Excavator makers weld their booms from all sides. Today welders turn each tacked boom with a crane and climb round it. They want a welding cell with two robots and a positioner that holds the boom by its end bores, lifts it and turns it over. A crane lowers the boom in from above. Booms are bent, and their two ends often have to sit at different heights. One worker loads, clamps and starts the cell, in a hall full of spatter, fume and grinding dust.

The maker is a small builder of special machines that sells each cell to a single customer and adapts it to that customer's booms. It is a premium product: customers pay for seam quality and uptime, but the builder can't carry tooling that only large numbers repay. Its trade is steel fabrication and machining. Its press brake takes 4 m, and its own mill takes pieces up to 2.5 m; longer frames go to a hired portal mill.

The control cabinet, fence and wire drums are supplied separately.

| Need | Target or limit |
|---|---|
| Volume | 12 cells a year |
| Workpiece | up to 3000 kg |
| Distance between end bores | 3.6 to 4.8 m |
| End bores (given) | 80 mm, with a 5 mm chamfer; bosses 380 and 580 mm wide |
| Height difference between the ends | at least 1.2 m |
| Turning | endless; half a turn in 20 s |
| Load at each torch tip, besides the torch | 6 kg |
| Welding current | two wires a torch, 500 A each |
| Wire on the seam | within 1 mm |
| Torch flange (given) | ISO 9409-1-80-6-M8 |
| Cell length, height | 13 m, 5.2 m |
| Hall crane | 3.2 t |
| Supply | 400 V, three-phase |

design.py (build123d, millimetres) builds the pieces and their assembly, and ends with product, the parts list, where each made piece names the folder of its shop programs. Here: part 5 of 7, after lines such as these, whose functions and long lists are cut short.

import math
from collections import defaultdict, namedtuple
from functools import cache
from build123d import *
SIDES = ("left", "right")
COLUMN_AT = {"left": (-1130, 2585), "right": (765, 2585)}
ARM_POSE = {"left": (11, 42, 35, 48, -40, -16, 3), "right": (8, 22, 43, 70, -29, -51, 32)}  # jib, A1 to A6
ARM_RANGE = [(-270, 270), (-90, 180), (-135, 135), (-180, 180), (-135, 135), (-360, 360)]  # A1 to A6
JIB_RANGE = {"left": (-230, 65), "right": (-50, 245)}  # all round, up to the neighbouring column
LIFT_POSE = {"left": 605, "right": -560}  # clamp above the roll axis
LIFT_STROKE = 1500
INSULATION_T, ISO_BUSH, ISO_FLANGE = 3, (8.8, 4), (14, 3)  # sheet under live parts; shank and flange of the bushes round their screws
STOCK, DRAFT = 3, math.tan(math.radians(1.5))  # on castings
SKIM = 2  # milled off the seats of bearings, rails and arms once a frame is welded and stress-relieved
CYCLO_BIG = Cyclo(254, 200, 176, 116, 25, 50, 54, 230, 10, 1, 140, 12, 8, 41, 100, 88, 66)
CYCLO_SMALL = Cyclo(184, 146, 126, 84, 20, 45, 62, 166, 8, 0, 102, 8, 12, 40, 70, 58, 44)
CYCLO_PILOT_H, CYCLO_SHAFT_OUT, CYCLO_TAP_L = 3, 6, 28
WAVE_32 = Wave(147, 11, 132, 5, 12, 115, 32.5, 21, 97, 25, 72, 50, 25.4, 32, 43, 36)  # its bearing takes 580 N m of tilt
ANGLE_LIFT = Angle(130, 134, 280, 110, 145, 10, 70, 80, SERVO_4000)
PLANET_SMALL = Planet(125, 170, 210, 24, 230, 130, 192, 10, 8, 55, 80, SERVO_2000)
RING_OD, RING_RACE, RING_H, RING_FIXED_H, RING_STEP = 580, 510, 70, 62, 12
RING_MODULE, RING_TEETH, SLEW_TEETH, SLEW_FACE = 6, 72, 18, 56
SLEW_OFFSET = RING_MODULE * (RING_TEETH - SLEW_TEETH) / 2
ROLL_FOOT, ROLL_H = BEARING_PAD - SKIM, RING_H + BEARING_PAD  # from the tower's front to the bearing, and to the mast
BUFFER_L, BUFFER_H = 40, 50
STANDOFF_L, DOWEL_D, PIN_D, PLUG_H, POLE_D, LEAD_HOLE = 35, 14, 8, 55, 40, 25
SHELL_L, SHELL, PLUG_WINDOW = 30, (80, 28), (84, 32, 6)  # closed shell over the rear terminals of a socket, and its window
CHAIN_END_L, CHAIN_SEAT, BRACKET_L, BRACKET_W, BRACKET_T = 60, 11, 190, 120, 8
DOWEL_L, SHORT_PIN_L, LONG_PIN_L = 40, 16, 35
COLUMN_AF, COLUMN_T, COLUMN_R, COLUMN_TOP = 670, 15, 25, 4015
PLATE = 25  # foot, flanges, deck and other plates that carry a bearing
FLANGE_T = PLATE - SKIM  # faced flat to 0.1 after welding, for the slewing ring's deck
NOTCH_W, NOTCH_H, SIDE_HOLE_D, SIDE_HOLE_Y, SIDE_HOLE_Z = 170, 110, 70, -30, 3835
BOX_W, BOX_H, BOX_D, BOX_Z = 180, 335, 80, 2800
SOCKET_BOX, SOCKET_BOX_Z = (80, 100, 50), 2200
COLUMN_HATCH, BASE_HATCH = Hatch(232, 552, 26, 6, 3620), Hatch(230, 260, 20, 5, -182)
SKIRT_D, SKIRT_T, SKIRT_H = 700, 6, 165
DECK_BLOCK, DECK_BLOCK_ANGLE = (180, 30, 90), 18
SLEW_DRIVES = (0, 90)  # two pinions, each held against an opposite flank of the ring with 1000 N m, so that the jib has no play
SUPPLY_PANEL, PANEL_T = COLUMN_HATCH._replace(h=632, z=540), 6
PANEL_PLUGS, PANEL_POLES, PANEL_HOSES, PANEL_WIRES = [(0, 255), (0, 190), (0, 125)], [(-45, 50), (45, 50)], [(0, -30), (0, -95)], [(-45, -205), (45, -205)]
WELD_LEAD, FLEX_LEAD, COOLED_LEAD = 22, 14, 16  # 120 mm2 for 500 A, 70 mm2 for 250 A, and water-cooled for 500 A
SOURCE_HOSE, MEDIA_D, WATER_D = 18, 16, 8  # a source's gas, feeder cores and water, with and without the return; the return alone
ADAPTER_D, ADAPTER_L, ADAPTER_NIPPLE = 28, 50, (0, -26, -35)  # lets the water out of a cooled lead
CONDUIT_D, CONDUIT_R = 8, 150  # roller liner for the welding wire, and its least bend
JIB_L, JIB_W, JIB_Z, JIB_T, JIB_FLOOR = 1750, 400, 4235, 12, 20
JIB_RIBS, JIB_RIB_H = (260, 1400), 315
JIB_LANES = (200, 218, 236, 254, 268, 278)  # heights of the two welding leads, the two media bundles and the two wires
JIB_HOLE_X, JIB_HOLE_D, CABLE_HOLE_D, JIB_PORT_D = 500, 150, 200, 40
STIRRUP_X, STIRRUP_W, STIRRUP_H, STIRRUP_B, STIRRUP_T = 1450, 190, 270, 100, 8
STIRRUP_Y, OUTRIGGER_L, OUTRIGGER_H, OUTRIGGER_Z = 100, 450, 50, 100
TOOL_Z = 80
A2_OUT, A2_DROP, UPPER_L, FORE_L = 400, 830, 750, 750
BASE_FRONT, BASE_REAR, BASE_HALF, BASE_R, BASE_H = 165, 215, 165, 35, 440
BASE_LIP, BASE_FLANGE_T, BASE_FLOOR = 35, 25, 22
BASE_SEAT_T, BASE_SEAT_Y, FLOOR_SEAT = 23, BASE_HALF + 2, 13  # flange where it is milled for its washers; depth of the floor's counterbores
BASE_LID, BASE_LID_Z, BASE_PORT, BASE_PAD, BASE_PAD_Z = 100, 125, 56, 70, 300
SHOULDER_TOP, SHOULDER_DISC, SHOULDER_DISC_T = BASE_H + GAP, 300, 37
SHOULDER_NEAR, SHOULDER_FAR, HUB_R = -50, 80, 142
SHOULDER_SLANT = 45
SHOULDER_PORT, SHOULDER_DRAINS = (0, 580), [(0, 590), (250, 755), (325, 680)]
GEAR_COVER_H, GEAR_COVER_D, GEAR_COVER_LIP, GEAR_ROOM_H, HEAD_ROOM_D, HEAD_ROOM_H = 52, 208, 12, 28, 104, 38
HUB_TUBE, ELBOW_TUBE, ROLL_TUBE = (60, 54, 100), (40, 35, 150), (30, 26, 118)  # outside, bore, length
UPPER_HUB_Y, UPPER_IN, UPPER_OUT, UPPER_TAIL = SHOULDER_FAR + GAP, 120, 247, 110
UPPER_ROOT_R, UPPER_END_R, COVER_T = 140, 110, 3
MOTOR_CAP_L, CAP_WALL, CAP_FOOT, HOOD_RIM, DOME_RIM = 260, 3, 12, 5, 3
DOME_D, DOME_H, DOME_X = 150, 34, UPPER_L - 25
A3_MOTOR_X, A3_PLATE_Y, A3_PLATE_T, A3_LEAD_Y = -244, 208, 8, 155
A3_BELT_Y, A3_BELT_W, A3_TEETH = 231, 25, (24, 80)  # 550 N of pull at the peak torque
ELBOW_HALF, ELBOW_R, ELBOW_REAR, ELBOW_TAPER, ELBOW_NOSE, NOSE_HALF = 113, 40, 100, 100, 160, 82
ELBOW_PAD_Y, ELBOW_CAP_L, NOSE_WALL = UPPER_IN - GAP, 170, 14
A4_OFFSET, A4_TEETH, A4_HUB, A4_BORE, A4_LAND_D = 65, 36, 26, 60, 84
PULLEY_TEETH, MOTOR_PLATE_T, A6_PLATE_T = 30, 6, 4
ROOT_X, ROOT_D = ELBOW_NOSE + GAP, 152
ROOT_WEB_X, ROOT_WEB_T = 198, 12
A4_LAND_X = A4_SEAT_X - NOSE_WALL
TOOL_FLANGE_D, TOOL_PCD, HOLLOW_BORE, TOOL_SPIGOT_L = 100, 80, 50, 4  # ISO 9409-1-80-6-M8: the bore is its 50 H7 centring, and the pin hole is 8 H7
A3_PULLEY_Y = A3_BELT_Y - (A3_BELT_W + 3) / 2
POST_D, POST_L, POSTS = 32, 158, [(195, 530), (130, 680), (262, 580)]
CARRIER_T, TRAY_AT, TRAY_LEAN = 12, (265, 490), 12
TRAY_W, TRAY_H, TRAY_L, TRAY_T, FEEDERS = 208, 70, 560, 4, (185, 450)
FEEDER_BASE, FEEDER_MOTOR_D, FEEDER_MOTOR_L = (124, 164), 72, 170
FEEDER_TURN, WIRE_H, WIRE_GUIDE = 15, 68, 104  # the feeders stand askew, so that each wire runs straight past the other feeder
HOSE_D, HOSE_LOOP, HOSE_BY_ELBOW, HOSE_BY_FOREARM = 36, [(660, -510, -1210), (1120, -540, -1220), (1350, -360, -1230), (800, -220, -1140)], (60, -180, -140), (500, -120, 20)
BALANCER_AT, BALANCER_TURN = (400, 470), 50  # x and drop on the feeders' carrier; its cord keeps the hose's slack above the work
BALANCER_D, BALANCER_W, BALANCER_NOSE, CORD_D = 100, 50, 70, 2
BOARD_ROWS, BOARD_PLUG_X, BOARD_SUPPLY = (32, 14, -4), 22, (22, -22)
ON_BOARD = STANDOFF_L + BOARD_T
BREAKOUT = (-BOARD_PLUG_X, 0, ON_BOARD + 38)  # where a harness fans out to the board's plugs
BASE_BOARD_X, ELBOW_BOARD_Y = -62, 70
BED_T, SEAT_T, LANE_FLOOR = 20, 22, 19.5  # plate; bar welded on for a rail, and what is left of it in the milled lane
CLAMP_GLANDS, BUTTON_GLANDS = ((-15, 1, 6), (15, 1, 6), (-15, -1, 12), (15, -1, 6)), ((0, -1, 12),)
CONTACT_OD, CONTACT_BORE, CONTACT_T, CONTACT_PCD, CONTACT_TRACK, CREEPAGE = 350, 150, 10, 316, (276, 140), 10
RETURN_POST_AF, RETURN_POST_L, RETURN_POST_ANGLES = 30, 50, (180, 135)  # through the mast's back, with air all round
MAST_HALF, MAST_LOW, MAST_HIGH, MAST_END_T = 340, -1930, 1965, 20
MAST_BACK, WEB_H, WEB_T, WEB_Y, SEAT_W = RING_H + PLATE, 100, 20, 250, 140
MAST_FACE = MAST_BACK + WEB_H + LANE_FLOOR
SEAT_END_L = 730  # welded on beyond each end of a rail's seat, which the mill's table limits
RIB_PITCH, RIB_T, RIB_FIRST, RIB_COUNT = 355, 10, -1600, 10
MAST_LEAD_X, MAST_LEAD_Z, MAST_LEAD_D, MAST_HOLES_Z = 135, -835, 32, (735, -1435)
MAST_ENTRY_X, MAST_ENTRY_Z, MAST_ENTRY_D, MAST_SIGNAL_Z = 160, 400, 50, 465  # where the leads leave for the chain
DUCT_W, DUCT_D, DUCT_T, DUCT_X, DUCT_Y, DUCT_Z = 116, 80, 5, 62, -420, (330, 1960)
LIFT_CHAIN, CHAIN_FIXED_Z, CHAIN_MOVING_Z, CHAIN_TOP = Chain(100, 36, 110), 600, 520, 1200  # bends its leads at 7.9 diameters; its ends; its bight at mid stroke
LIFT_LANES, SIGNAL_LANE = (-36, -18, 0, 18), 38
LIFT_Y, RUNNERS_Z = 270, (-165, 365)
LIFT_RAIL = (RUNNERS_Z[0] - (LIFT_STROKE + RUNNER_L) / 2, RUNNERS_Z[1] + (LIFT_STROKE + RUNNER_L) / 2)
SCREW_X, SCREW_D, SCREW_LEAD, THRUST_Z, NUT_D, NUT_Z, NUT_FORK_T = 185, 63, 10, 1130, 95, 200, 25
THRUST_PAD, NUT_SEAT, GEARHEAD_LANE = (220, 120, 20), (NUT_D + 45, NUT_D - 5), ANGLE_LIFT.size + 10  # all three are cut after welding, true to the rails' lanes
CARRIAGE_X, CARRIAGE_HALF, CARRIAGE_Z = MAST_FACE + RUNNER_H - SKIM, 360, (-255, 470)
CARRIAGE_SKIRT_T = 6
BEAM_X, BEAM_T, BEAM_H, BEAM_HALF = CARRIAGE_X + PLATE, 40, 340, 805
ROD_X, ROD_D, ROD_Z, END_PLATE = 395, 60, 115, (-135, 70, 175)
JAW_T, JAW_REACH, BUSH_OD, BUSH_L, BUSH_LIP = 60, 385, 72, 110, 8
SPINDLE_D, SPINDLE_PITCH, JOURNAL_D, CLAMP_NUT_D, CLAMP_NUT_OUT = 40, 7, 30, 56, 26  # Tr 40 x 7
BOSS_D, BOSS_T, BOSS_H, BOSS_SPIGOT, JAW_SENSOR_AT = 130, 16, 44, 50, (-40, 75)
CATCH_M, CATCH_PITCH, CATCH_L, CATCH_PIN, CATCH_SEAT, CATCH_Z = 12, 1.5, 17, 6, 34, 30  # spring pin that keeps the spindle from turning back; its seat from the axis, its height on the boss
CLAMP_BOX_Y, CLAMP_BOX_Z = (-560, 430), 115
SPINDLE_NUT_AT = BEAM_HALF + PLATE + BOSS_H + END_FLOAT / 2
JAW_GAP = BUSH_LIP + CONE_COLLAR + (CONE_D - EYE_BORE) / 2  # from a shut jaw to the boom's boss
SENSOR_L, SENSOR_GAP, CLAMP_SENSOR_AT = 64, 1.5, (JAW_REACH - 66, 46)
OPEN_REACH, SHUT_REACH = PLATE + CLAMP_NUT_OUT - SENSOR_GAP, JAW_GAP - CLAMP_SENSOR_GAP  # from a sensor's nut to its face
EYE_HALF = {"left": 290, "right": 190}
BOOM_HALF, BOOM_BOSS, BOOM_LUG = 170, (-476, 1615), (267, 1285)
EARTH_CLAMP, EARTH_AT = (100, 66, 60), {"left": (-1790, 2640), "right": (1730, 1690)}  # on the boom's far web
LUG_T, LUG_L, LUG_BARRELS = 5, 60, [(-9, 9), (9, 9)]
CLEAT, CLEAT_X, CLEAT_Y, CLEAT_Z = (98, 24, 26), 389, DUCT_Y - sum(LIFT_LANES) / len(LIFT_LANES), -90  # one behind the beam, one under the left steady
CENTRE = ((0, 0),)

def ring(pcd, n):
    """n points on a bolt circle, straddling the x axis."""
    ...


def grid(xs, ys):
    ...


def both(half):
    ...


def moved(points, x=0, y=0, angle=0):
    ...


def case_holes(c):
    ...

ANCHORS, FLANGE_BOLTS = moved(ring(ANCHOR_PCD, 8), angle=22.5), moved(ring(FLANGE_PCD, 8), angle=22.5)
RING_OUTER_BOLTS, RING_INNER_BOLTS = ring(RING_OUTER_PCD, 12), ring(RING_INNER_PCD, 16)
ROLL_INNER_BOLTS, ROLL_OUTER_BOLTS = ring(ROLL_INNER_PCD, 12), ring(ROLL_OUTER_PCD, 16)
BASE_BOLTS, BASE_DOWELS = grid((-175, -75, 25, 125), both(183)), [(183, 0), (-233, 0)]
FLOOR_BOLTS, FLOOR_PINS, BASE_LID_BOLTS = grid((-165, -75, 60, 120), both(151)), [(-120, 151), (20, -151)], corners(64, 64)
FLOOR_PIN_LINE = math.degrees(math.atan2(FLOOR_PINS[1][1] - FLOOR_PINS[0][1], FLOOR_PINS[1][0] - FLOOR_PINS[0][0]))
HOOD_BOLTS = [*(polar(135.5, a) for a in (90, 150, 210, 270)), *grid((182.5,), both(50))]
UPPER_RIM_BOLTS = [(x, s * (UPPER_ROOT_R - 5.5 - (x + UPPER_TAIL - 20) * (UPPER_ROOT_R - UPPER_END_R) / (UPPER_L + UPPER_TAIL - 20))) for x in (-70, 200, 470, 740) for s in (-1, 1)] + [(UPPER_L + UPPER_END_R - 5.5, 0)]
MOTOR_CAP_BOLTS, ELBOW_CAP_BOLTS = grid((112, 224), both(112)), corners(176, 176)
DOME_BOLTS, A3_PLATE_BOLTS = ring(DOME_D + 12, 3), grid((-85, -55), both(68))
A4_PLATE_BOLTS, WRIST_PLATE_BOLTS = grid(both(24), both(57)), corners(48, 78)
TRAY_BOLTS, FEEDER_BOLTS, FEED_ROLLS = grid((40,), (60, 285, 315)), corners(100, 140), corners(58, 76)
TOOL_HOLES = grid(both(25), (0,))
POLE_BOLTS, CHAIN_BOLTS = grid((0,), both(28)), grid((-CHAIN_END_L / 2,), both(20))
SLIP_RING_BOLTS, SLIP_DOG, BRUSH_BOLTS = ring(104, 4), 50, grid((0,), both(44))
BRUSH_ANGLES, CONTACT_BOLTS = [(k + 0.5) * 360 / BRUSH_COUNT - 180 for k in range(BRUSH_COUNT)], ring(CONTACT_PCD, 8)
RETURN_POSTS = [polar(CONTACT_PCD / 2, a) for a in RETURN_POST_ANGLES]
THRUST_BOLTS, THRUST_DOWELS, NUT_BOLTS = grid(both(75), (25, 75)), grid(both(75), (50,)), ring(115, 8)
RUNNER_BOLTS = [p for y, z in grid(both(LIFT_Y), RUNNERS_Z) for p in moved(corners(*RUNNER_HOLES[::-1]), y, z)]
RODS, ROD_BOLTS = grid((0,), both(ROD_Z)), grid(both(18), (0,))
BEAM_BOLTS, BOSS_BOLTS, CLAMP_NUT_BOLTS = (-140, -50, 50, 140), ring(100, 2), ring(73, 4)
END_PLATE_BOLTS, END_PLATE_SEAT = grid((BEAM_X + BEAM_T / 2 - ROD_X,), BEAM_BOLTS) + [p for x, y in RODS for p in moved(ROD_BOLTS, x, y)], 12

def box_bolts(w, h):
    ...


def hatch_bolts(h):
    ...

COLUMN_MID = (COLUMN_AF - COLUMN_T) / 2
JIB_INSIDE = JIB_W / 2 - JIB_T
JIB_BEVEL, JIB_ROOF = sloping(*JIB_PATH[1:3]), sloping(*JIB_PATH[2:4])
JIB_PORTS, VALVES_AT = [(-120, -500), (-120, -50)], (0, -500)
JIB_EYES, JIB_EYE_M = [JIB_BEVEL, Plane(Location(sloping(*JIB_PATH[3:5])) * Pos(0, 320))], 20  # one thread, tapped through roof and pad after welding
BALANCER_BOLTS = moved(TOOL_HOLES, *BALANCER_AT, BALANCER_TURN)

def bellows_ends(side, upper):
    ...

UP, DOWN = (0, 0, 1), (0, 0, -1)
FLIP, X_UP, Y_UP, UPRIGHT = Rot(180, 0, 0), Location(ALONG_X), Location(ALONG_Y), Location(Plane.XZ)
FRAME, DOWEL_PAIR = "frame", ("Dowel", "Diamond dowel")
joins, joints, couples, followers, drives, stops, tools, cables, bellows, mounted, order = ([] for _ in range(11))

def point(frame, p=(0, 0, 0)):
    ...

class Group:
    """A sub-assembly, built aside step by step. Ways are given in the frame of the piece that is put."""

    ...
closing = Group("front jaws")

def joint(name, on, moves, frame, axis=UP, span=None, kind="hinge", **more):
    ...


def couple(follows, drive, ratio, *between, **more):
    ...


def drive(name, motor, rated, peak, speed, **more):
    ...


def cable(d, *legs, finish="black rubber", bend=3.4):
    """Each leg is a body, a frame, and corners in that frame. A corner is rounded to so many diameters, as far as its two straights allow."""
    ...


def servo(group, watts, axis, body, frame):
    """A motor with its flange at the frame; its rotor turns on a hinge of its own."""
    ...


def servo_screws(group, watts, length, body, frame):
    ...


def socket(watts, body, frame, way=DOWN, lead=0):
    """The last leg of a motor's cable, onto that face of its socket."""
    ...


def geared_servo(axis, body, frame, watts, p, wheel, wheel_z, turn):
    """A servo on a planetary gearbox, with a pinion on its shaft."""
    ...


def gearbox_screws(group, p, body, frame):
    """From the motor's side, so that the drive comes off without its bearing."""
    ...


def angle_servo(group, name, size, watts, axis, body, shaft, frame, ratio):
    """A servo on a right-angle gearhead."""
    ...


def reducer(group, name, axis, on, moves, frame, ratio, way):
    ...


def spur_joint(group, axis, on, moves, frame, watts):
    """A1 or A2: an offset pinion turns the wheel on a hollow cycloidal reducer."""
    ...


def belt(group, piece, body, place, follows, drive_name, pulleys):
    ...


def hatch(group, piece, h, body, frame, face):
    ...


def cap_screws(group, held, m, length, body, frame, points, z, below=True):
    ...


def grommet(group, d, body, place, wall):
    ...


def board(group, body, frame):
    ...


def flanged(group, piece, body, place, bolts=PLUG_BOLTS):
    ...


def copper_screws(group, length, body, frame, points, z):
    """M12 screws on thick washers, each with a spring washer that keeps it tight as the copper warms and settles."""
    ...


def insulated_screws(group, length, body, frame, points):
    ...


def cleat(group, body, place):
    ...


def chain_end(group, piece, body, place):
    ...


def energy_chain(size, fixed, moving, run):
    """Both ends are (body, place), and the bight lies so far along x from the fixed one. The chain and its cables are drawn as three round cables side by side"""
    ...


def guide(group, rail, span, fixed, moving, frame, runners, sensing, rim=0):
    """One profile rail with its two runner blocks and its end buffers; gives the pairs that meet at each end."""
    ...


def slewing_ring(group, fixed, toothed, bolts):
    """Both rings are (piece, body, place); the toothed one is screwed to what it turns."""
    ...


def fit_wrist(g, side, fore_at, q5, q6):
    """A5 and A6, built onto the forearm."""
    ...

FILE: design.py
def fit_arm(side, base_at):
    """One six-axis arm, from its base outward."""
    jib, shoulder, upper, elbow, fore, wrist, hand = links = [f"{side} {n}" for n in ("jib", "shoulder", "upper arm", "elbow", "forearm", "wrist", "hand")]
    _, a1, a2, a3, a4, _, _ = axes = [f"{side} A{k}" for k in range(7)]
    q = ARM_POSE[side]
    shoulder_at = base_at * Rot(0, 0, q[1])
    upper_at = shoulder_at * Pos(A2_OUT, 0, -A2_DROP) * Rot(0, q[2], 0)
    elbow_at = upper_at * Pos(UPPER_L, 0, 0) * Rot(0, q[3], 0)
    fore_at = elbow_at * Rot(q[4], 0, 0)

    g = Group(f"{side} arm")
    base = g.put("Arm base", jib, base_at)
    floor = g.put("Base floor", jib, base_at * Pos(0, 0, -BASE_H), DOWN)
    for pin, (x, y) in zip(("Long pin", "Diamond pin"), FLOOR_PINS):
        g.put(pin, jib, base_at * Pos(x, y, -BASE_H) * Rot(0, 0, FLOOR_PIN_LINE), DOWN, DOWEL_L, press=[floor])
    g.screws(10, 30, jib, base_at, FLOOR_BOLTS, FLOOR_SEAT - BASE_H, below=True, washers=True)
    g.put("Shoulder", shoulder, shoulder_at, DOWN)
    down = Pos(0, 0, -SHOULDER_TOP) * Rot(0, 180, 0)
    motor, a1_motor = spur_joint(g, a1, jib, (shoulder, shoulder_at * down), base_at * down, 1500)
    drive(a1, motor, 730, 1800, 120)
    base_board = base_at * down * FLIP * Pos(BASE_BOARD_X, 0, CYCLO_BIG.back + GEAR_COVER_H)
    board(g, jib, base_board)
    for pin, (x, y) in zip(DOWEL_PAIR, BASE_DOWELS):
        g.put(pin, jib, base_at * Pos(x, y, -BASE_FLANGE_T), press=[base])
    lid_at = base_at * Pos(BASE_FRONT + 4, 0, -BASE_LID_Z) * X_UP
    g.put("Base lid", jib, lid_at)
    g.screws(5, 12, jib, lid_at, BASE_LID_BOLTS, COVER_T)
    hatch(g, "Base hatch", BASE_HATCH, jib, base_at * Rot(0, 0, 180) * X_UP, BASE_REAR + 4)

    upper_side_on, shoulder_side_on = upper_at * Y_UP, shoulder_at * Y_UP
    hub = shoulder_side_on * Pos(A2_OUT, A2_DROP, 0) * Rot(0, 0, 180 + SHOULDER_SLANT)
    u = Group(upper)
    u.put("Upper arm", upper, upper_at)
    c, a3_back = CYCLO_SMALL, upper_side_on * Pos(UPPER_L, 0, ELBOW_PAD_Y)
    e, nose = Group(f"{side} elbow"), elbow_at * X_UP
    housing = e.put("Elbow", elbow, elbow_at)
    e.put("Elbow tube", elbow, elbow_at * Y_UP * Pos(0, 0, ELBOW_PAD_Y - 22), press=[housing])
    w, roll_at, a4_input = WAVE_32, fore_at * X_UP, f"{a4} input"
    r, root = Group(fore), Pos(0, 0, ROOT_X) * FLIP
    forearm = r.put("Forearm", fore, fore_at)
    r.put("Roll tube", fore, roll_at * Pos(0, 0, ROOT_WEB_X + ROOT_WEB_T - ROLL_TUBE[2]), DOWN, press=[forearm])
    wrist_at, torch_at, a5_motor, a6_motor = fit_wrist(r, side, fore_at, q[5], q[6])
    # the elbow holds this reducer by its output face, and its wide flange turns with the forearm
    case, _, inp = r.unit([("A4 strain wave case", fore, roll_at * root), ("A4 strain wave output", elbow, nose * root), ("A4 strain wave input", a4_input, nose * root)])
    r.screws(w.m, 25, fore, roll_at * root, ring(w.pcd, w.n), w.flange)
    driven = r.put("A4 pulley", a4_input, nose * root * Pos(0, 0, w.end))
    r.screws(3, 12, a4_input, nose * root, ring(w.shaft_pcd, 6), w.end + 7)
    joint(a4_input, elbow, a4_input, nose * Pos(0, 0, ROOT_X))
    couple(a4_input, a4, 81, inp, case, unit=True)
    e.take(r, nose)
    e.screws(w.m, 25, elbow, nose, ring(w.out_pcd, w.n), A4_LAND_X, below=True, washers=True)
    e.row("Standoff", elbow, nose, A4_PLATE_BOLTS, A4_LAND_X - STOCK, below=True)
    pulley_x, plate_x = ROOT_X - w.end - A4_HUB, A4_LAND_X - STOCK - STANDOFF_L - MOTOR_PLATE_T
    m, a4_motor = Group(f"{a4} motor"), nose * Pos(-A4_OFFSET, 0, plate_x)
    m.put("A4 motor plate", elbow, a4_motor)
    motor = servo(m, 400, a4, elbow, a4_motor)
    servo_screws(m, 400, 12, elbow, a4_motor)
    driving = m.put("A4 motor pulley", f"{a4} rotor", a4_motor * Pos(0, 0, pulley_x - 12 - plate_x), press=[motor[-1]])
    belt(m, "A4 belt", elbow, nose * Pos(-A4_OFFSET, 0, pulley_x - 6), f"{a4} rotor", a4_input, (driving, driven))
    e.take(m, nose, DOWN)  # the motor is then pushed outward in its slots to tension the belt
    e.screws(4, 12, elbow, nose, A4_PLATE_BOLTS, plate_x, below=True)
    drive(a4, motor, 63, 137, 280)
    elbow_board = nose * Pos(ELBOW_BOARD_Y, 0, -ELBOW_REAR) * Rot(0, 180, 0)
    board(e, elbow, elbow_board)
    held = e.put("Elbow cap", elbow, nose * Pos(0, 0, -ELBOW_REAR), DOWN)
    cap_screws(e, held, 6, 25, elbow, nose, ELBOW_CAP_BOLTS, -ELBOW_REAR - CAP_FOOT)
    u.take(e, a3_back, DOWN, 170)

    turned_to = elbow_at * Y_UP * Pos(0, 0, ELBOW_PAD_Y) * FLIP
    a3_input = reducer(u, "Small cycloidal", a3, upper, (elbow, turned_to), a3_back * FLIP, 37, DOWN)
    u.screws(c.m, 40, upper, a3_back, case_holes(c), c.back)
    u.screws(c.out_m, 55, elbow, turned_to, ring(c.out_pcd, c.out_n), -c.head, below=True)
    pulley_at = a3_back * Pos(0, 0, c.end + CYCLO_SHAFT_OUT)
    driven = u.put("A3 pulley", a3_input, pulley_at)
    u.screws(5, 20, a3_input, pulley_at, ring(c.shaft_pcd, 6), 11)
    m, a3_motor = Group(f"{a3} motor"), upper_side_on * Pos(A3_MOTOR_X, 0, A3_PLATE_Y)
    m.put("A3 motor plate", upper, a3_motor)
    motor = servo(m, 1000, a3, upper, a3_motor)
    servo_screws(m, 1000, 25, upper, a3_motor)
    driving = m.put("A3 motor pulley", f"{a3} rotor", a3_motor * Pos(0, 0, A3_PULLEY_Y - A3_PLATE_Y), press=[motor[-1]])
    u.take(m, a3_motor)
    u.screws(8, 25, upper, upper_side_on, A3_PLATE_BOLTS, A3_PLATE_Y + A3_PLATE_T)
    belt(u, "A3 belt", upper, upper_side_on * Pos(A3_MOTOR_X, 0, A3_BELT_Y), f"{a3} rotor", a3_input, (driving, driven))
    drive(a3, motor, 460, 1030, 140)
    cover_at = upper_side_on * Pos(0, 0, UPPER_OUT)
    lid = Group(f"{upper} cover")
    lid.put("Upper arm cover", upper, cover_at)
    held = lid.put("Cable dome", upper, cover_at * Pos(DOME_X, 0, COVER_T))
    cap_screws(lid, held, 4, 12, upper, cover_at, moved(DOME_BOLTS, DOME_X), COVER_T + DOME_RIM, below=False)
    lid.row("Nut M4", upper, cover_at, moved(DOME_BOLTS, DOME_X), below=True, travel=20)
    u.take(lid, cover_at)
    u.screws(5, 12, upper, cover_at, UPPER_RIM_BOLTS, COVER_T)
    held = u.put("Motor cap", upper, upper_at * X_UP * Pos(0, 0, -UPPER_TAIL), DOWN, 200)
    cap_screws(u, held, 6, 25, upper, upper_at * X_UP, MOTOR_CAP_BOLTS, -UPPER_TAIL - CAP_FOOT)

    g.take(u, upper_at, (0, 1, 0))
    motor, a2_motor = spur_joint(g, a2, shoulder, (upper, upper_side_on * Pos(0, 0, UPPER_HUB_Y)), hub * Pos(0, 0, UPPER_HUB_Y), 2000)
    drive(a2, motor, 970, 2400, 120)
    held = g.put("Motor hood", shoulder, hub * Pos(0, 0, SHOULDER_NEAR), DOWN)
    cap_screws(g, held, 5, 16, shoulder, hub, HOOD_BOLTS, SHOULDER_NEAR - HOOD_RIM)

    carrier_y = SHOULDER_NEAR - POST_L - CARRIER_T
    g.row("Insulator", shoulder, shoulder_side_on, POSTS, SHOULDER_NEAR, below=True)
    g.put("Feeder carrier", shoulder, shoulder_side_on * Pos(0, 0, carrier_y), DOWN)
    g.screws(10, 25, shoulder, shoulder_side_on, POSTS, carrier_y, below=True)
    balancer_at = shoulder_side_on * Pos(*BALANCER_AT, carrier_y + CARRIER_T) * Rot(0, 0, BALANCER_TURN)
    g.put("Hose balancer", shoulder, balancer_at, travel=60)
    g.screws(6, 20, shoulder, shoulder_side_on, BALANCER_BOLTS, carrier_y, below=True)
    tray_at = shoulder_side_on * Pos(*TRAY_AT, carrier_y - (TRAY_W + TRAY_T) / 2) * Rot(0, 0, -TRAY_LEAN) * X_UP.inverse()
    t = Group(f"{side} feeders")
    t.put("Feeder tray", shoulder, tray_at)
    first, second = (tray_at * Pos(0, TRAY_T / 2 + INSULATION_T, z) * Y_UP * Rot(0, 0, 180 + FEEDER_TURN) for z in FEEDERS)
    for feeder_at in (first * Rot(0, 0, 180), second):
        t.put("Feeder pad", shoulder, feeder_at * Pos(0, 0, -INSULATION_T))
        joins.append([*t.unit([("Feeder drive", shoulder, feeder_at), ("Feeder rolls", shoulder, feeder_at)]), "press"])  # the rolls turn inside the bought feeder
        insulated_screws(t, 20, shoulder, feeder_at * Pos(0, 0, -INSULATION_T - TRAY_T) * FLIP, FEEDER_BOLTS)
    g.take(t, shoulder_side_on, DOWN)
    g.screws(8, 16, shoulder, tray_at * X_UP, TRAY_BOLTS, (TRAY_W - TRAY_T) / 2, below=True)

    for k, (frame, axis) in enumerate([(base_at, UP), (upper_at, (0, 1, 0)), (elbow_at, (0, 1, 0)), (nose * Pos(0, 0, ELBOW_NOSE), UP), (wrist_at, (0, 1, 0)), (wrist_at, (1, 0, 0))], 1):
        joint(axes[k], links[k - 1], links[k], frame * (Pos(0, 0, -SHOULDER_TOP) if k == 1 else Pos()), axis, [end - q[k] for end in ARM_RANGE[k - 1]])
    # drive cables, through the hollow joints
    plugs, a3_on = [Vector(BOARD_PLUG_X, y, ON_BOARD) for y in BOARD_ROWS], upper_at * Pos(UPPER_L, 0, 0)

    def through_a1(start, x, y, drop, lean=0):
        return (jib, base_board, start, (start.X, start.Y + lean, ON_BOARD + 190)), (shoulder, shoulder_at, (x - 85, y, -105), (x, y, -215), (x, y, -drop))

    def through_a2(y, z):
        return shoulder, hub, (230, -82, z), (125, -76, z), (60, -88, z - 120), (-10, y, z - 120)

    cable(10, (jib, base_board, plugs[0], plugs[0] + (0, 0, 213)), socket(1500, jib, a1_motor, lead=116))
    cable(10, *through_a1(plugs[1], 14, 16, 560), (shoulder, hub, (230, 80, 5), (125, 76, 5), (145, 64, -147)), socket(2000, shoulder, a2_motor, (0, 1, 0)))
    cable(8, *through_a1(plugs[2], 20, 3, 545), through_a2(8, -16), (upper, upper_at, (0, A3_LEAD_Y, 0), (-UPPER_TAIL - 15, A3_LEAD_Y, 0)), socket(1000, upper, a3_motor, (1, 0, 0)))
    cable(12, *through_a1(Vector(BREAKOUT), 1, 17, 580, lean=-35), through_a2(-8, -2), (upper, upper_at, (10, 175, 0)), (upper, a3_on, (-79, 175, 0), (-79, 270, 0), (7, 270, 0)),
          (elbow, elbow_at, (0, 150, 0), (0, 10, 0), (-215, 10, 0)), (elbow, elbow_board, (-BOARD_PLUG_X, 0, 115), BREAKOUT))
    cable(7, (elbow, elbow_board, plugs[0], plugs[0] + (0, 0, 48)), (elbow, elbow_at, (-185, -36, 20)), socket(400, elbow, a4_motor, lead=60))
    for s, plug, way in ((-1, plugs[2], [socket(200, fore, a5_motor, (1, 0, 0))]), (1, plugs[1], [(fore, fore_at, (285, 15, 40), (375, 42, 40)), socket(200, fore, a6_motor)])):
        cable(7, (elbow, elbow_board, plug, plug + (0, 0, 38)), (elbow, elbow_at, (-175, 0, s * 14), (40, 0, s * 14), (80, 0, s * 4.5)), (fore, fore_at, (222, 0, s * 4.5)), *way)

    # hose package and camera cable, from the feeders to the torch
    outlet = (shoulder, second, (0, WIRE_GUIDE, WIRE_H), (0, WIRE_GUIDE + 70, WIRE_H)), (shoulder, tray_at, (0, 70, FEEDERS[1] + 405))
    cable(HOSE_D, *outlet, (shoulder, shoulder_at, *HOSE_LOOP), (elbow, elbow_at, HOSE_BY_ELBOW), (fore, fore_at, HOSE_BY_FOREARM), (wrist, wrist_at, (-142, 0, 0), (-34, 0, 0)), (hand, torch_at, (0, 0, -TOOL_SPIGOT_L)), bend=8)
    *_, crest, _ = (p for body, p, _ in cables[-1]["through"] if body == shoulder)
    cable(CORD_D, (shoulder, balancer_at, (BALANCER_NOSE, 0, BALANCER_W / 2)), (shoulder, Pos(), crest), finish=LEAD)  # without its strap round the hose
    cable(10, (shoulder, second, (40, 82, 15)), (shoulder, tray_at, (-40, 17, FEEDERS[1] + 420)), (shoulder, shoulder_at * Pos(0, -20, -45), *HOSE_LOOP), (elbow, elbow_at * Pos(0, -32, 0), HOSE_BY_ELBOW),
          (fore, fore_at * Pos(0, -32, 0), HOSE_BY_FOREARM), (wrist, wrist_at, (45, -105, 0)), (hand, torch_at, (-17, -68, 70), (-17, -68, 125)), finish=PALE, bend=12)
    cable(CONDUIT_D, (shoulder, first, (0, WIRE_GUIDE, WIRE_H), (0, 345, WIRE_H)), (shoulder, tray_at, (30, 82, FEEDERS[1] + 270)), finish=PALE, bend=CONDUIT_R / CONDUIT_D)

    def down_a1(x, y, lane, *onward):
        return (jib, shoulder_at, (x, y, lane + JIB_FLOOR)), (shoulder, shoulder_at, (x, y, -250), *onward)

    welding, end = zip(((-17, -7, 570), (-15, 11, 590), (-2, -18, 580), (0, 0, 598)), JIB_LANES, grid((-20, 20), FEEDERS)), TRAY_T / 2 + INSULATION_T - FEEDER_MOTOR_L
    low, loop = -SHOULDER_PORT[1] - 65, 2 * CONDUIT_R  # each wire leaves the port in a wide loop, and comes down into its feeder
    wires = zip((-18, -9), JIB_LANES[4:], ((first, (0, -330, WIRE_H)), (second, (0, -603, WIRE_H + 20))))
    supply = {
        "drives": [(jib, base_board, (-BOARD_PLUG_X, 0, 540), BREAKOUT)],
        "welding": [[*down_a1(x, y, lane, (x, y, -drop), (x, -200, -drop)), (shoulder, tray_at, (across, -290, z), (across, end, z))] for (x, y, drop), lane, (across, z) in welding],
        "wires": [[*down_a1(14, y, lane, (14, y, low), (14, y - loop, low), (14, y - loop, low + loop)), (shoulder, feeder_at, above, (0, -WIRE_GUIDE, WIRE_H))] for y, lane, (feeder_at, above) in wires]}
    return g, supply


def supply_panel_at(side):
    return Pos(*COLUMN_AT[side], 0) * Rot(0, 0, 180) * UPRIGHT * Pos(0, SUPPLY_PANEL.z, COLUMN_AF / 2 + PANEL_T)

def fit_column(cell, side):
    """A column with its jib and arm."""
    jib, column_at, angle = f"{side} jib", Pos(*COLUMN_AT[side], 0), ARM_POSE[side][0] - 90
    g = Group(f"{side} column")
    foot = g.put("Column foot", FRAME, column_at)
    first = g.put("Column front", FRAME, column_at, weld=[foot])  # all welds are MAG
    second = g.put("Column rear", FRAME, column_at * Rot(0, 0, 180), (1, -1, 1), weld=[foot, first])
    g.put("Column flange", FRAME, column_at * Pos(0, 0, COLUMN_TOP - FLANGE_T), weld=[first, second])
    hatch(g, "Column hatch", COLUMN_HATCH, FRAME, column_at * Rot(0, 0, 180) * UPRIGHT, COLUMN_AF / 2)
    if side == "right":
        grommet(g, SIDE_HOLE_D, FRAME, column_at * X_UP * Pos(SIDE_HOLE_Y, SIDE_HOLE_Z, COLUMN_MID), first)
    panel_at = supply_panel_at(side)
    p = Group(f"{side} supply panel")
    p.put("Supply panel", FRAME, panel_at * Pos(0, 0, -PANEL_T))
    for at in PANEL_PLUGS:
        flanged(p, "Connector", FRAME, panel_at * Pos(*at))
    for s, pole, hose, wire in zip((-1, 1), PANEL_POLES, PANEL_HOSES, PANEL_WIRES):  # one set for each source
        adapter_at, hose_at = panel_at * Pos(*pole, -SHELL_L), panel_at * Pos(*hose)
        flanged(p, "Welding socket", FRAME, panel_at * Pos(*pole), POLE_BOLTS)
        p.put("Water adapter", FRAME, adapter_at, DOWN, 30)
        flanged(p, "Hose coupling", FRAME, hose_at)
        flanged(p, "Wire assist", FRAME, panel_at * Pos(*wire) * Rot(0, 0, 90))
        cable(WATER_D, (FRAME, adapter_at, ADAPTER_NIPPLE), (FRAME, hose_at, (s * 26, 0, ADAPTER_NIPPLE[2] - SHELL_L), (s * 26, 0, -SHELL_L)), finish="red rubber")
        cable(5, (FRAME, hose_at, (s * 46, 0, 30), (s * 76, 0, 30)), (FRAME, panel_at, (s * 76, wire[1] + 46, 30)))
    g.take(p, panel_at, UP, 120)
    g.screws(SUPPLY_PANEL.m, 16, FRAME, panel_at, hatch_bolts(SUPPLY_PANEL))
    for piece, z, size in (("Terminal box", BOX_Z, (BOX_W, BOX_H)), ("Socket box", SOCKET_BOX_Z, SOCKET_BOX[:2])):
        box_at = column_at * Pos(0, -COLUMN_AF / 2, z) * UPRIGHT
        g.put(piece, FRAME, box_at)
        g.screws(5, 16, FRAME, box_at, box_bolts(*size), 6)
    cell.take(g, column_at)
    mounted.extend([foot, *(cell.put("Long anchor", FRAME, column_at * Pos(x, y, PLATE), travel=60) for x, y in ANCHORS)])

    g, jib_at = Group(jib), column_at * Rot(0, 0, angle) * Pos(0, 0, JIB_Z)
    floor = g.put("Jib floor", jib, jib_at)
    ribs = [g.put("Jib rib", jib, jib_at * Pos(x, 0, JIB_FLOOR) * X_UP, (0, 1, 0), weld=[floor]) for x in JIB_RIBS]
    sides = [g.put("Jib side", jib, jib_at * Pos(0, y, 0) * UPRIGHT, (0, 1, 0), 450, weld=[floor, *ribs]) for y in (-JIB_INSIDE, JIB_W / 2)]
    r, eyes = Group(f"{jib} roof"), [jib_at * UPRIGHT * Location(plane) for plane in JIB_EYES]
    roof, roof_at = r.put("Jib roof", jib, jib_at * UPRIGHT), jib_at * UPRIGHT * Location(JIB_ROOF)
    for eye_at in eyes:
        r.put("Jib eye pad", jib, eye_at * Pos(0, 0, -JIB_T / 2 - PLATE), DOWN, 60, weld=[roof])
    g.take(r, jib_at, UP, 450)
    joins.extend([roof, other, "weld"] for other in (floor, *sides))
    g.put("Jib pad", jib, jib_at * Pos(JIB_L, 0, 0) * FLIP, weld=[floor])
    deck_at = column_at * Pos(0, 0, COLUMN_TOP + PLATE)
    turned_to = deck_at * Rot(0, 0, angle)
    doubler = g.put("Jib doubler", jib, jib_at * Pos(0, 0, -JIB_FLOOR), DOWN, weld=[floor])
    neck = g.put("Jib neck", jib, turned_to * Pos(0, 0, RING_H + PLATE), DOWN, weld=[doubler])
    g.put("Jib flange", jib, turned_to * Pos(0, 0, RING_H), DOWN, weld=[neck])
    outrigger = g.put("Outrigger", jib, jib_at * Pos(STIRRUP_X, -JIB_W / 2, OUTRIGGER_Z) * UPRIGHT, weld=[sides[0]])
    hangers = (("Nozzle reamer", outrigger, (STIRRUP_X, STIRRUP_W / 2 + 15 - JIB_W / 2 - OUTRIGGER_L, OUTRIGGER_Z - OUTRIGGER_H / 2), -1), ("Wire cutter", floor, (STIRRUP_X - 70, STIRRUP_Y, 0), 1))
    leads = []
    for tool, carrier, at, out in hangers:
        stirrup_at = jib_at * Pos(*at) * Pos(0, 0, -STIRRUP_H) * X_UP
        g.put("Stirrup", jib, stirrup_at, (0, -1, 0), weld=[carrier])
        tool_at = stirrup_at * X_UP * Pos(TOOL_Z, 0, (STIRRUP_W + out * STIRRUP_T) / 2) * Rot(0, 0, 90) * (FLIP if out < 0 else Pos())
        g.put(tool, jib, tool_at, (1, 0, 0), 120)
        leads.append((out, tool_at))
        g.screws(6, 20, jib, tool_at, TOOL_HOLES, -STIRRUP_T, below=True)
    for port in JIB_PORTS:
        grommet(g, JIB_PORT_D, jib, roof_at * Pos(*port), roof)
    valves_at = roof_at * Pos(*VALVES_AT, JIB_T / 2) * Rot(0, 0, 90)
    flanged(g, "Valve block", jib, valves_at)
    for eye_at in eyes:
        g.put("Jib eye bolt", jib, eye_at * Pos(0, 0, JIB_T / 2) * Rot(0, 0, 90))
    toothed = slewing_ring(g, ("Slewing outer ring", FRAME, deck_at), ("Slewing inner ring", jib, turned_to), RING_INNER_BOLTS)

    d = Group(f"{side} slew housing")
    deck = d.put("Slew deck", FRAME, deck_at * Pos(0, 0, -PLATE))
    d.put("Slew skirt", FRAME, deck_at, weld=[deck])
    d.put("Deck block", FRAME, deck_at * Rot(0, 0, DECK_BLOCK_ANGLE) * Pos(0, -(SKIRT_D + DECK_BLOCK[1]) / 2 - 1, 0), weld=[deck])
    motors = []
    for axis, turn in zip((jib, f"{jib} second"), SLEW_DRIVES):
        drive_at = deck_at * Rot(0, 0, turn) * Pos(SLEW_OFFSET, 0, -PLATE)
        unit, motor, small = geared_servo(axis, FRAME, drive_at, 2000, PLANET_SMALL, "Slew pinion", PLATE + RING_STEP, (angle - turn) * RING_TEETH / SLEW_TEETH)
        d.take(unit, deck_at, DOWN)
        gearbox_screws(d, PLANET_SMALL, FRAME, drive_at)
        couple(f"{axis} pinion", jib, RING_TEETH / SLEW_TEETH, small, toothed)
        motors.append((motor, drive_at * Pos(0, 0, -PLANET_SMALL.length)))
    g.take(d, deck_at, DOWN)
    g.screws(16, 50, FRAME, deck_at, RING_OUTER_BOLTS, -PLATE, below=True)
    cell.take(g, deck_at, UP, 600)
    cell.screws(16, 45, FRAME, deck_at, FLANGE_BOLTS, -PLATE - FLANGE_T, below=True, singly=True)
    joint(jib, FRAME, jib, deck_at, span=[end - ARM_POSE[side][0] for end in JIB_RANGE[side]])
    drive(jib, motors[0][0], 3000, 7500, 30)  # the second motor holds the bias; both brakes close on it

    base_at = jib_at * Pos(JIB_L, 0, -JIB_FLOOR)
    g, supply = fit_arm(side, base_at)
    cell.take(g, base_at)
    cell.by_way_of(base_at, (0, 0, -16), (900, 0, 0))
    cell.screws(16, 50, jib, base_at, BASE_BOLTS, -BASE_SEAT_T, below=True, singly=True, washers=True)

    def from_panel(at, across=0, behind=SHELL_L):
        x, y = at[0] + across, at[1]
        return FRAME, panel_at, (x, y, -behind), (x, y, y / 2 - 240)

    def up_column(x, y, z):
        return (FRAME, column_at * Rot(0, 0, angle), (x, y, 1800), (x, y, COLUMN_TOP - 900)), (jib, jib_at, (x, y, z))

    arm_plug, jib_plug, signal_plug = PANEL_PLUGS
    cable(20, from_panel(arm_plug), *up_column(45, 0, 180), *supply["drives"])
    lines = [(COOLED_LEAD, from_panel(at, behind=SHELL_L + ADAPTER_L)) for at in PANEL_POLES] + [(MEDIA_D, from_panel(at)) for at in PANEL_HOSES]
    for (d, start), (x, y), z, way in zip(lines, ((25, 10), (10, -45), (5, -8), (-10, -28)), JIB_LANES, supply["welding"]):
        cable(d, start, *up_column(x, y, z), *way)
    for at, y, z, way in zip(PANEL_WIRES, (-10, 5), JIB_LANES[4:], supply["wires"]):
        cable(CONDUIT_D, from_panel(at, behind=0), *up_column(-30, y, z), *way, finish=PALE, bend=CONDUIT_R / CONDUIT_D)
    for x, z in ((-30, BOX_Z), (-15, SOCKET_BOX_Z)):
        cable(7, from_panel(signal_plug, x), (FRAME, column_at, (150 - x, -200, 1200), (0, -250, z - 7), (0, -COLUMN_AF / 2, z - 7)))
    (x, front), (_, rear) = JIB_PORTS
    box_lead = (FRAME, column_at, (0, -COLUMN_AF / 2, BOX_Z + 4), (0, -250, BOX_Z + 4))
    for off, start in ((-6, [from_panel(PANEL_HOSES[1], -28), *up_column(30, -65, 150)]), (6, [box_lead, (FRAME, column_at * Rot(0, 0, angle), (45, -60, COLUMN_TOP - 900)), (jib, jib_at, (45, -60, 135))])):
        cable(8, *start, (jib, roof_at, (x + off, rear, -220), (x + off, rear, 110), (x / 2 + off, front + 220, 110)), (jib, valves_at, (90, -off, 30), (46, -off, 30)), finish=PALE, bend=12)
    for s, tool_at in leads:
        cable(6, (jib, tool_at, (-42, 0, 28), (-110, 0, 28)), (jib, jib_at, (1150, s * 180, -6), (JIB_HOLE_X, s * 20, -6), (JIB_HOLE_X, s * 20, 110), (JIB_RIBS[1] + 60, s * 20, 110)),
              (jib, roof_at, (x, front + s * 6, -200), (x, front + s * 6, 120)), (jib, valves_at, (s * 20, 0, 115), (s * 20, 0, PLUG_H)), finish=PALE, bend=8)
    for off, (_, motor_at) in zip(both(9), motors):
        if side == "right":  # its conduits hang outside
            hanging = [(x, SIDE_HOLE_Y + off, z) for x, z in ((720, 10), (640, 2500), (530, 3450), (410, SIDE_HOLE_Z + 15), (275, SIDE_HOLE_Z + 15))]
            way = (FRAME, panel_at * Pos(*jib_plug), (-46, off, 30), (-260, off, 30)), (FRAME, column_at, (330 + off, 600 + off, 10), (720, 500 + off, 10), *hanging, (265, off - 110, 3430))
        else:
            way = from_panel(jib_plug, 3 * off), (FRAME, column_at, (100 - 8 * off, 150, 1500))
        cable(14, *way, socket(2000, FRAME, motor_at, lead=200), finish=PALE)


def fit_clamp(g, side, carriage, carriage_at):
    """Two jaws on guide rods, drawn together by one spindle; their pilots and cones enter the boom's bore and let it pivot."""
    spindle, middle = f"{side} clamp", carriage_at * Pos(ROD_X, 0, 0) * UPRIGHT
    inner = EYE_HALF[side] + JAW_GAP
    opening = BEAM_HALF - inner - JAW_T - CLAMP_NUT_OUT
    g.row("Guide rod", carriage, middle, RODS, travel=2 * BEAM_HALF)
    screw = g.put("Clamp spindle", spindle, middle, travel=2 * BEAM_HALF)
    halves = [("right-hand", middle), ("left-hand", middle * FLIP)]
    for g, (hand, out) in zip((g, closing), halves[::-1] if side == "left" else halves):
        jaw, pivot, jaw_at = f"{side} {hand} jaw", f"{side} {hand} pivot", out * Pos(0, 0, inner)
        j, cone_at = Group(jaw), jaw_at * Pos(JAW_REACH, 0, -BUSH_LIP)
        plate = j.put("Jaw", jaw, jaw_at)
        for x, y in RODS:
            j.put("Jaw bush", jaw, jaw_at * Pos(x, y, JAW_T) * FLIP, DOWN, press=[plate])
        j.put("Jaw bush", jaw, jaw_at * Pos(JAW_REACH, 0, 0), DOWN, press=[plate])
        shut_at = jaw_at * Pos(*CLAMP_SENSOR_AT) * FLIP
        j.put("Clamp sensor", jaw, shut_at)
        cone = j.put("Mandrel", pivot, cone_at, DOWN)
        j.put("Mandrel washer", pivot, cone_at * Pos(0, 0, BUSH_L + 0.5))
        j.screws(12, 30, pivot, cone_at, CENTRE, BUSH_L + 0.5 + BUSH_LIP)
        g.take(j, out, UP, BEAM_HALF)
        nut = g.put(f"Clamp nut {hand}", jaw, jaw_at * Pos(0, 0, JAW_T), travel=BEAM_HALF)
        g.screws(8, 30, jaw, jaw_at, CLAMP_NUT_BOLTS, JAW_T + 14)
        end_at = out * Pos(0, 0, BEAM_HALF)
        end = g.put("End plate", carriage, end_at)
        g.pins("Long pin", end, carriage, end_at, RODS, PLATE - LONG_PIN_L)
        g.screws(12, 30, carriage, end_at, END_PLATE_BOLTS, END_PLATE_SEAT)
        boss = g.put("Lock boss" if g is closing else "Spindle boss", carriage, end_at * Pos(0, 0, PLATE))
        g.screws(8, 30, carriage, end_at, BOSS_BOLTS, PLATE + BOSS_T)
        g.put("Spindle nut", spindle, out * Pos(0, 0, SPINDLE_NUT_AT), travel=50)
        if g is closing:  # the worker's side
            g.put("Spindle catch", carriage, end_at * Pos(CATCH_SEAT, 0, PLATE + CATCH_Z) * X_UP, travel=60)
        sensor_at, s = end_at * Pos(*JAW_SENSOR_AT, PLATE), -1 if hand == "right-hand" else 1
        g.put("Jaw sensor", carriage, sensor_at)
        x, low = BEAM_X - SOCKET_BOX[2] / 2, CLAMP_BOX_Z - SOCKET_BOX[1] / 2
        near, far = (CLAMP_BOX_Y[s > 0] + s * gland[0] for gland in CLAMP_GLANDS[:2])
        cable(6, (carriage, sensor_at, (0, 0, SENSOR_L - OPEN_REACH), (0, 0, 45)), (carriage, carriage_at, (x - 45, s * (BEAM_HALF + 70), -130), (x - 35, s * 720, -20), (x, far, 0), (x, far, low)), finish=LEAD, bend=8)
        cable(6, (jaw, shut_at, (0, 0, SHUT_REACH - SENSOR_L), (0, 0, -JAW_T - 30)), (jaw, carriage_at, (ROD_X + 200, s * (inner + JAW_T + 160), -200)),
              (carriage, carriage_at, (ROD_X, s * 540, -290), (x, near, -240), (x, near, low)), finish=LEAD, bend=5)
        joint(jaw, carriage, jaw, jaw_at, span=(0, opening), kind="slide")
        joint(pivot, jaw, pivot, cone_at)
        couple(jaw, spindle, -SPINDLE_PITCH / 360, nut, screw, left=hand == "left-hand")
        stops.extend([{"joint": jaw, "at": 0, "between": [cone, "Boom-1"]}, {"joint": jaw, "at": opening, "between": [nut, boss]}])
    joint(spindle, carriage, spindle, middle, span=(-opening * 360 / SPINDLE_PITCH, 0), holds_by=[screw, nut])


def fit_mast(side, tower, mast_at, roll_at):
    """The mast that rolls, with its lift and clamp."""
    mast, carriage, lift, screw = (f"{side} {n}" for n in ("mast", "carriage", "lift", "lift screw"))
    g, carriage_at, back_at, far = Group(mast), mast_at * Pos(0, 0, LIFT_POSE[side]), mast_at * Pos(RING_H, 0, 0) * X_UP, 1 - 2 * SIDES.index(side)
    back = g.put("Mast back", mast, back_at)
    g.put("Mast bearing pad", mast, roll_at * Pos(0, 0, ROLL_H) * FLIP, weld=[back])
    pad_at = back_at * Pos(0, THRUST_Z, PLATE)
    pad = g.put("Thrust pad", mast, pad_at, weld=[back])
    lengthwise, seat_ends, webs = Location(Plane((0, 0, 0), UP, (1, 0, 0))), [], {}
    for s in (-1, 1):
        web = webs[s] = g.put("Mast web" if s > 0 else "Mast entry web", mast, mast_at * Pos(MAST_BACK, s * WEB_Y + WEB_T / 2, 0) * UPRIGHT, (1, 0, 0), weld=[back])
        for k in range(RIB_COUNT):
            g.put("Mast rib", mast, mast_at * Pos(MAST_BACK + WEB_H / 2, s * (MAST_HALF + WEB_Y + WEB_T / 2) / 2, RIB_FIRST + k * RIB_PITCH), (1, 0, 0), weld=[back, web])
        seat_at = mast_at * Pos(MAST_BACK + WEB_H, s * LIFT_Y, 0) * lengthwise
        strip = g.put("Rail seat", mast, seat_at, weld=[web])
        seat_ends += [g.put("Seat end", mast, seat_at * Pos(z, 0, 0), weld=[web, strip]) for z in (MAST_LOW, MAST_HIGH - SEAT_END_L)]
        g.put("Mast cheek", mast, mast_at * Pos(RING_H, s * MAST_HALF, 0) * (Y_UP if s > 0 else UPRIGHT), weld=[back])
    foot_at = mast_at * Pos(0, 0, MAST_LOW - MAST_END_T)
    foot = g.put("Mast foot", mast, foot_at, DOWN, weld=[back, *seat_ends[::2]])
    head = g.put("Mast head", mast, mast_at * Pos(0, 0, MAST_HIGH), weld=[back, *seat_ends[1::2]])
    arms = [g.put("Duct arm", mast, mast_at * Pos(RING_H + PLATE / 2, -MAST_HALF, z) * UPRIGHT, weld=[back]) for z in (DUCT_Z[0] + 200, DUCT_Z[1] - 200)]
    g.put("Cable duct", mast, mast_at * Pos(DUCT_X, DUCT_Y, 0), (0, -1, 0), weld=arms)
    fixed_at = mast_at * Pos(DUCT_X, DUCT_Y, CHAIN_FIXED_Z) * lengthwise
    chain_end(g, "Lift chain end", mast, fixed_at)
    for pin, at in zip(DOWEL_PAIR, THRUST_DOWELS):
        g.pins(pin, pad, mast, pad_at, [at], 0)
    for d, x, s, z in ((MAST_LEAD_D, MAST_LEAD_X, 1, MAST_LEAD_Z), (MAST_ENTRY_D, MAST_ENTRY_X, -1, MAST_ENTRY_Z), (MAST_LEAD_D, MAST_ENTRY_X, -1, MAST_SIGNAL_Z)):
        grommet(g, d, mast, mast_at * Pos(x, s * WEB_Y, z) * (Y_UP if s > 0 else UPRIGHT), webs[s])

    r, sheet_at = Group(f"{side} contact ring"), back_at * Pos(0, 0, -INSULATION_T)
    g.put("Ring insulator", mast, sheet_at, DOWN)
    r.put("Contact ring", mast, sheet_at * FLIP)
    for at, angle in zip(RETURN_POSTS, RETURN_POST_ANGLES):
        r.put("Return post", mast, sheet_at * Pos(*at) * Rot(0, 0, angle + 90))
        copper_screws(r, 35, mast, sheet_at * Pos(*at) * FLIP, CENTRE, CONTACT_T)
    g.take(r, sheet_at, DOWN)
    insulated_screws(g, 25, mast, sheet_at * FLIP * Pos(0, 0, CONTACT_T), CONTACT_BOLTS)
    for at in RETURN_POSTS:
        g.put("Cable lug", mast, sheet_at * Pos(*at, RETURN_POST_L) * Rot(0, 0, 90), travel=20)
    copper_screws(g, 30, mast, sheet_at, RETURN_POSTS, RETURN_POST_L + LUG_T)

    for s in (-1, 1):
        ends = guide(g, "Lift rail", LIFT_RAIL, mast, carriage, mast_at * Pos(MAST_FACE, s * LIFT_Y, 0) * lengthwise, [z + LIFT_POSE[side] for z in RUNNERS_Z], s < 0, SEAT_T - LANE_FLOOR)
    span = [z - LIFT_POSE[side] for z in both(LIFT_STROKE / 2)]
    joint(lift, mast, carriage, carriage_at * Pos(CARRIAGE_X, 0, 0), span=span, kind="slide")
    stops.extend({"joint": lift, "at": at, "between": list(pair)} for at, pair in zip(span, ends))

    c, plate_at = Group(carriage), carriage_at * Pos(CARRIAGE_X, 0, 0) * X_UP
    plate = c.put("Carriage plate", carriage, plate_at)
    beam = c.put("Clamp beam", carriage, plate_at * Pos(0, 0, PLATE), weld=[plate])
    nut_at, block_at = carriage_at * Pos(SCREW_X, 0, NUT_Z) * FLIP, pad_at * Pos(0, 0, THRUST_PAD[2])
    c.put("Nut fork", carriage, carriage_at * Pos(SCREW_X, 0, NUT_Z + SKIM - NUT_FORK_T), (-1, 0, 0), weld=[plate])
    for y in (CARRIAGE_SKIRT_T - CARRIAGE_HALF, CARRIAGE_HALF):
        c.put("Carriage skirt", carriage, carriage_at * Pos(0, y, 0) * UPRIGHT, (-1, 0, 0), weld=[plate])
    c.put("Rod steady", carriage, carriage_at * Pos(ROD_X, PLATE / 2, 0) * UPRIGHT, (1, 0, 0), weld=[beam])
    c.put("Visor", carriage, carriage_at * Pos(BEAM_X, 0, 0) * UPRIGHT, (1, 0, 0), weld=[plate])
    moving_at = carriage_at * Pos(CARRIAGE_X + BRACKET_T + 2, DUCT_Y, CHAIN_MOVING_Z) * lengthwise
    c.put("Chain bracket", carriage, moving_at * Pos(0, 0, -BRACKET_T), (0, 1, 0), weld=[plate])
    chain_end(c, "Lift chain end", carriage, moving_at)
    cleat(c, carriage, carriage_at * Pos(BEAM_X, CLEAT_Y, CLEAT_Z) * X_UP * FLIP)
    if far > 0:
        cleat(c, carriage, carriage_at * Pos(CLEAT_X, 0, -BEAM_H / 2) * FLIP)
    for y in CLAMP_BOX_Y:
        box_at = carriage_at * Pos(BEAM_X, y, CLAMP_BOX_Z) * X_UP * FLIP
        c.put("Clamp box", carriage, box_at)
        c.screws(5, 16, carriage, box_at, box_bolts(*SOCKET_BOX[:2]), 6)
    nut, spindle, _ = c.unit([("Ball nut", carriage, nut_at), ("Ball screw", screw, mast_at * Pos(SCREW_X, 0, 0) * Rot(0, 0, 90)), ("Thrust block", mast, block_at)], DOWN, THRUST_Z - MAST_LOW)
    for s in (-1, 1):
        c.screws(10, 40, carriage, nut_at, [p for p in NUT_BOLTS if s * p[1] > 0], -20, below=True)
        c.by_way_of(nut_at, (0, 0, -50), (0, s * 100, 0))
    g.take(c, plate_at)
    g.screws(12, 40, carriage, plate_at, RUNNER_BOLTS, PLATE)
    g.screws(16, 60, mast, block_at, THRUST_BOLTS, 40)
    fit_clamp(g, side, carriage, carriage_at)

    d, gearhead_at = Group(f"{lift} drive"), foot_at * Pos(SCREW_X, 0, SKIM) * Rot(0, 0, 90)
    motor, out, motor_at = angle_servo(d, "Lift gearhead", ANGLE_LIFT, 4000, lift, mast, screw, gearhead_at, 15)
    g.take(d, gearhead_at, DOWN)
    g.screws(10, 35, mast, gearhead_at, ring(ANGLE_LIFT.pcd, 4), MAST_END_T - SKIM)
    joins.append([spindle, out, "press"])  # a keyed hollow shaft with a shrink disc
    couple(screw, lift, -360 / SCREW_LEAD, spindle, nut, unit=True)
    drive(lift, motor, 30000, 60000, 30)
    for upper, piece in enumerate(("lower", "upper")):
        taped_to = [plate, (foot, head)[upper]]  # the end frames hold by glued-on hook-and-loop tape, and pull off for service
        bellows.append([g.put(f"Bellows {piece} {side}", mast, mast_at * Pos(0, 0, bellows_ends(side, upper)[0]), (1, 0, 0), glue=taped_to), mast, carriage])
    tools.append({"on": beam, "at": point(carriage_at, (ROD_X + JAW_REACH, 0, 0)), "payload_kg": 1500})

    # from the slip ring to the lift motor, the end sensors and the clamp
    x, low, dog, outside = MAST_LEAD_X, MAST_BACK + 11, SLIP_DOG / 2, MAST_HALF + 22
    for d, off in ((13, -5), (8, 7)):
        cable(d, (mast, mast_at, (low, off, -dog), (low, off, -120), (low, 130 + off, -330), (x + off, 150, MAST_LEAD_Z), (x + off, outside, MAST_LEAD_Z), (x + off, outside, MAST_LOW + 330)),
              socket(4000, mast, motor_at * Pos(0, 0, 2 * off), (0, -1, 0), 110), finish=LEAD)
    for s, z in ((-1, LIFT_RAIL[0] - BUFFER_L / 2), (1, LIFT_RAIL[1] + BUFFER_L / 2)):
        cable(5, (mast, mast_at, (low, -dog, s * 10), (low, -80, s * 10), (low, -190, s * 70), (low, -190, z), (MAST_FACE + 15, -190, z), (MAST_FACE + 15, 38 - LIFT_Y, z)), finish=LEAD)
    lid, mid = CLAMP_BOX_Z + SOCKET_BOX[1] / 2, LIFT_CHAIN.h / 2
    energy_chain(LIFT_CHAIN, (mast, fixed_at), (carriage, moving_at), CHAIN_TOP + LIFT_POSE[side] / 2 - CHAIN_FIXED_Z)

    def to_chain(x, z, lane):
        return (mast, mast_at, (x, DUCT_Y - lane, z), (DUCT_X + mid, DUCT_Y - lane, CHAIN_FIXED_Z - CHAIN_END_L - 30)), (mast, fixed_at, (-CHAIN_END_L, lane, mid))

    def from_chain(lane):
        return carriage, moving_at, (-CHAIN_END_L, lane, mid), (-BRACKET_L - 20, lane, mid)

    cable(12, (mast, mast_at, (low, 0, dog), (low, 0, 120), (low, -110, MAST_SIGNAL_Z), (MAST_ENTRY_X, -190, MAST_SIGNAL_Z)), *to_chain(MAST_ENTRY_X, MAST_SIGNAL_Z, SIGNAL_LANE), finish=LEAD)
    cable(12, from_chain(SIGNAL_LANE), (carriage, carriage_at, *[(BEAM_X - 25, CLAMP_BOX_Y[0] + CLAMP_GLANDS[2][0], z) for z in (lid + 50, lid)]), finish=LEAD)
    there, here = ([*[(BEAM_X - 25, y + CLAMP_GLANDS[3][0], z) for z in (lid, lid + 60)], (BEAM_X + 25, y - math.copysign(50, y), lid + 12)] for y in CLAMP_BOX_Y)
    cable(6, (carriage, carriage_at, *there, *here[::-1]), finish=LEAD)

    # the welding return: four leads, unbroken and insulated from the contact ring's posts through the chain to the earth clamps
    (earth_x, earth_z), off_web, behind, under = EARTH_AT[side], EARTH_CLAMP[2] / 2, BEAM_X - CLEAT[2] / 2, -(BEAM_H + CLEAT[2]) / 2
    for (post_y, post_z), up, lanes in zip(RETURN_POSTS, (-1, 1), (LIFT_LANES[2:], LIFT_LANES[:2])):
        clamp_at = Pos(earth_x, BOOM_HALF, earth_z + 40 * up) * Y_UP * Rot(0, 0, 90 + 90 * far)
        closing.put("Earth clamp", "left carriage", clamp_at, magnet=["Boom-1"])
        for (off, high), lane in zip(LUG_BARRELS, lanes[::-1]):
            from_lug = [(RING_H - INSULATION_T + RETURN_POST_L + high, post_y + off, post_z + LUG_L + run) for run in (0, 60)]
            x, y, z, across = MAST_ENTRY_X + off, DUCT_Y - lane, MAST_ENTRY_Z + 8 * up, CLEAT_X + CLEAT_Y - DUCT_Y + lane
            cable(FLEX_LEAD, (mast, mast_at, *from_lug, (x, post_y + off - 15, z)), *to_chain(x, z, lane))
            to_far_side = [(across, -80, under), (across, 220 - lane, under), (700, 220 - lane, under)] if far > 0 else [(700, y + 100, under - 30)]
            cable(FLEX_LEAD, from_chain(lane), (carriage, carriage_at, (behind, y, 200), (behind, y, -200), (across, y, -260), *to_far_side),
                  ("left carriage", clamp_at, (EARTH_CLAMP[0], off, off_web), (EARTH_CLAMP[0] / 2, off, off_web)))
    return g, slewing_ring(g, ("Roll inner ring", tower, roll_at), ("Roll outer ring", mast, roll_at), ROLL_OUTER_BOLTS)
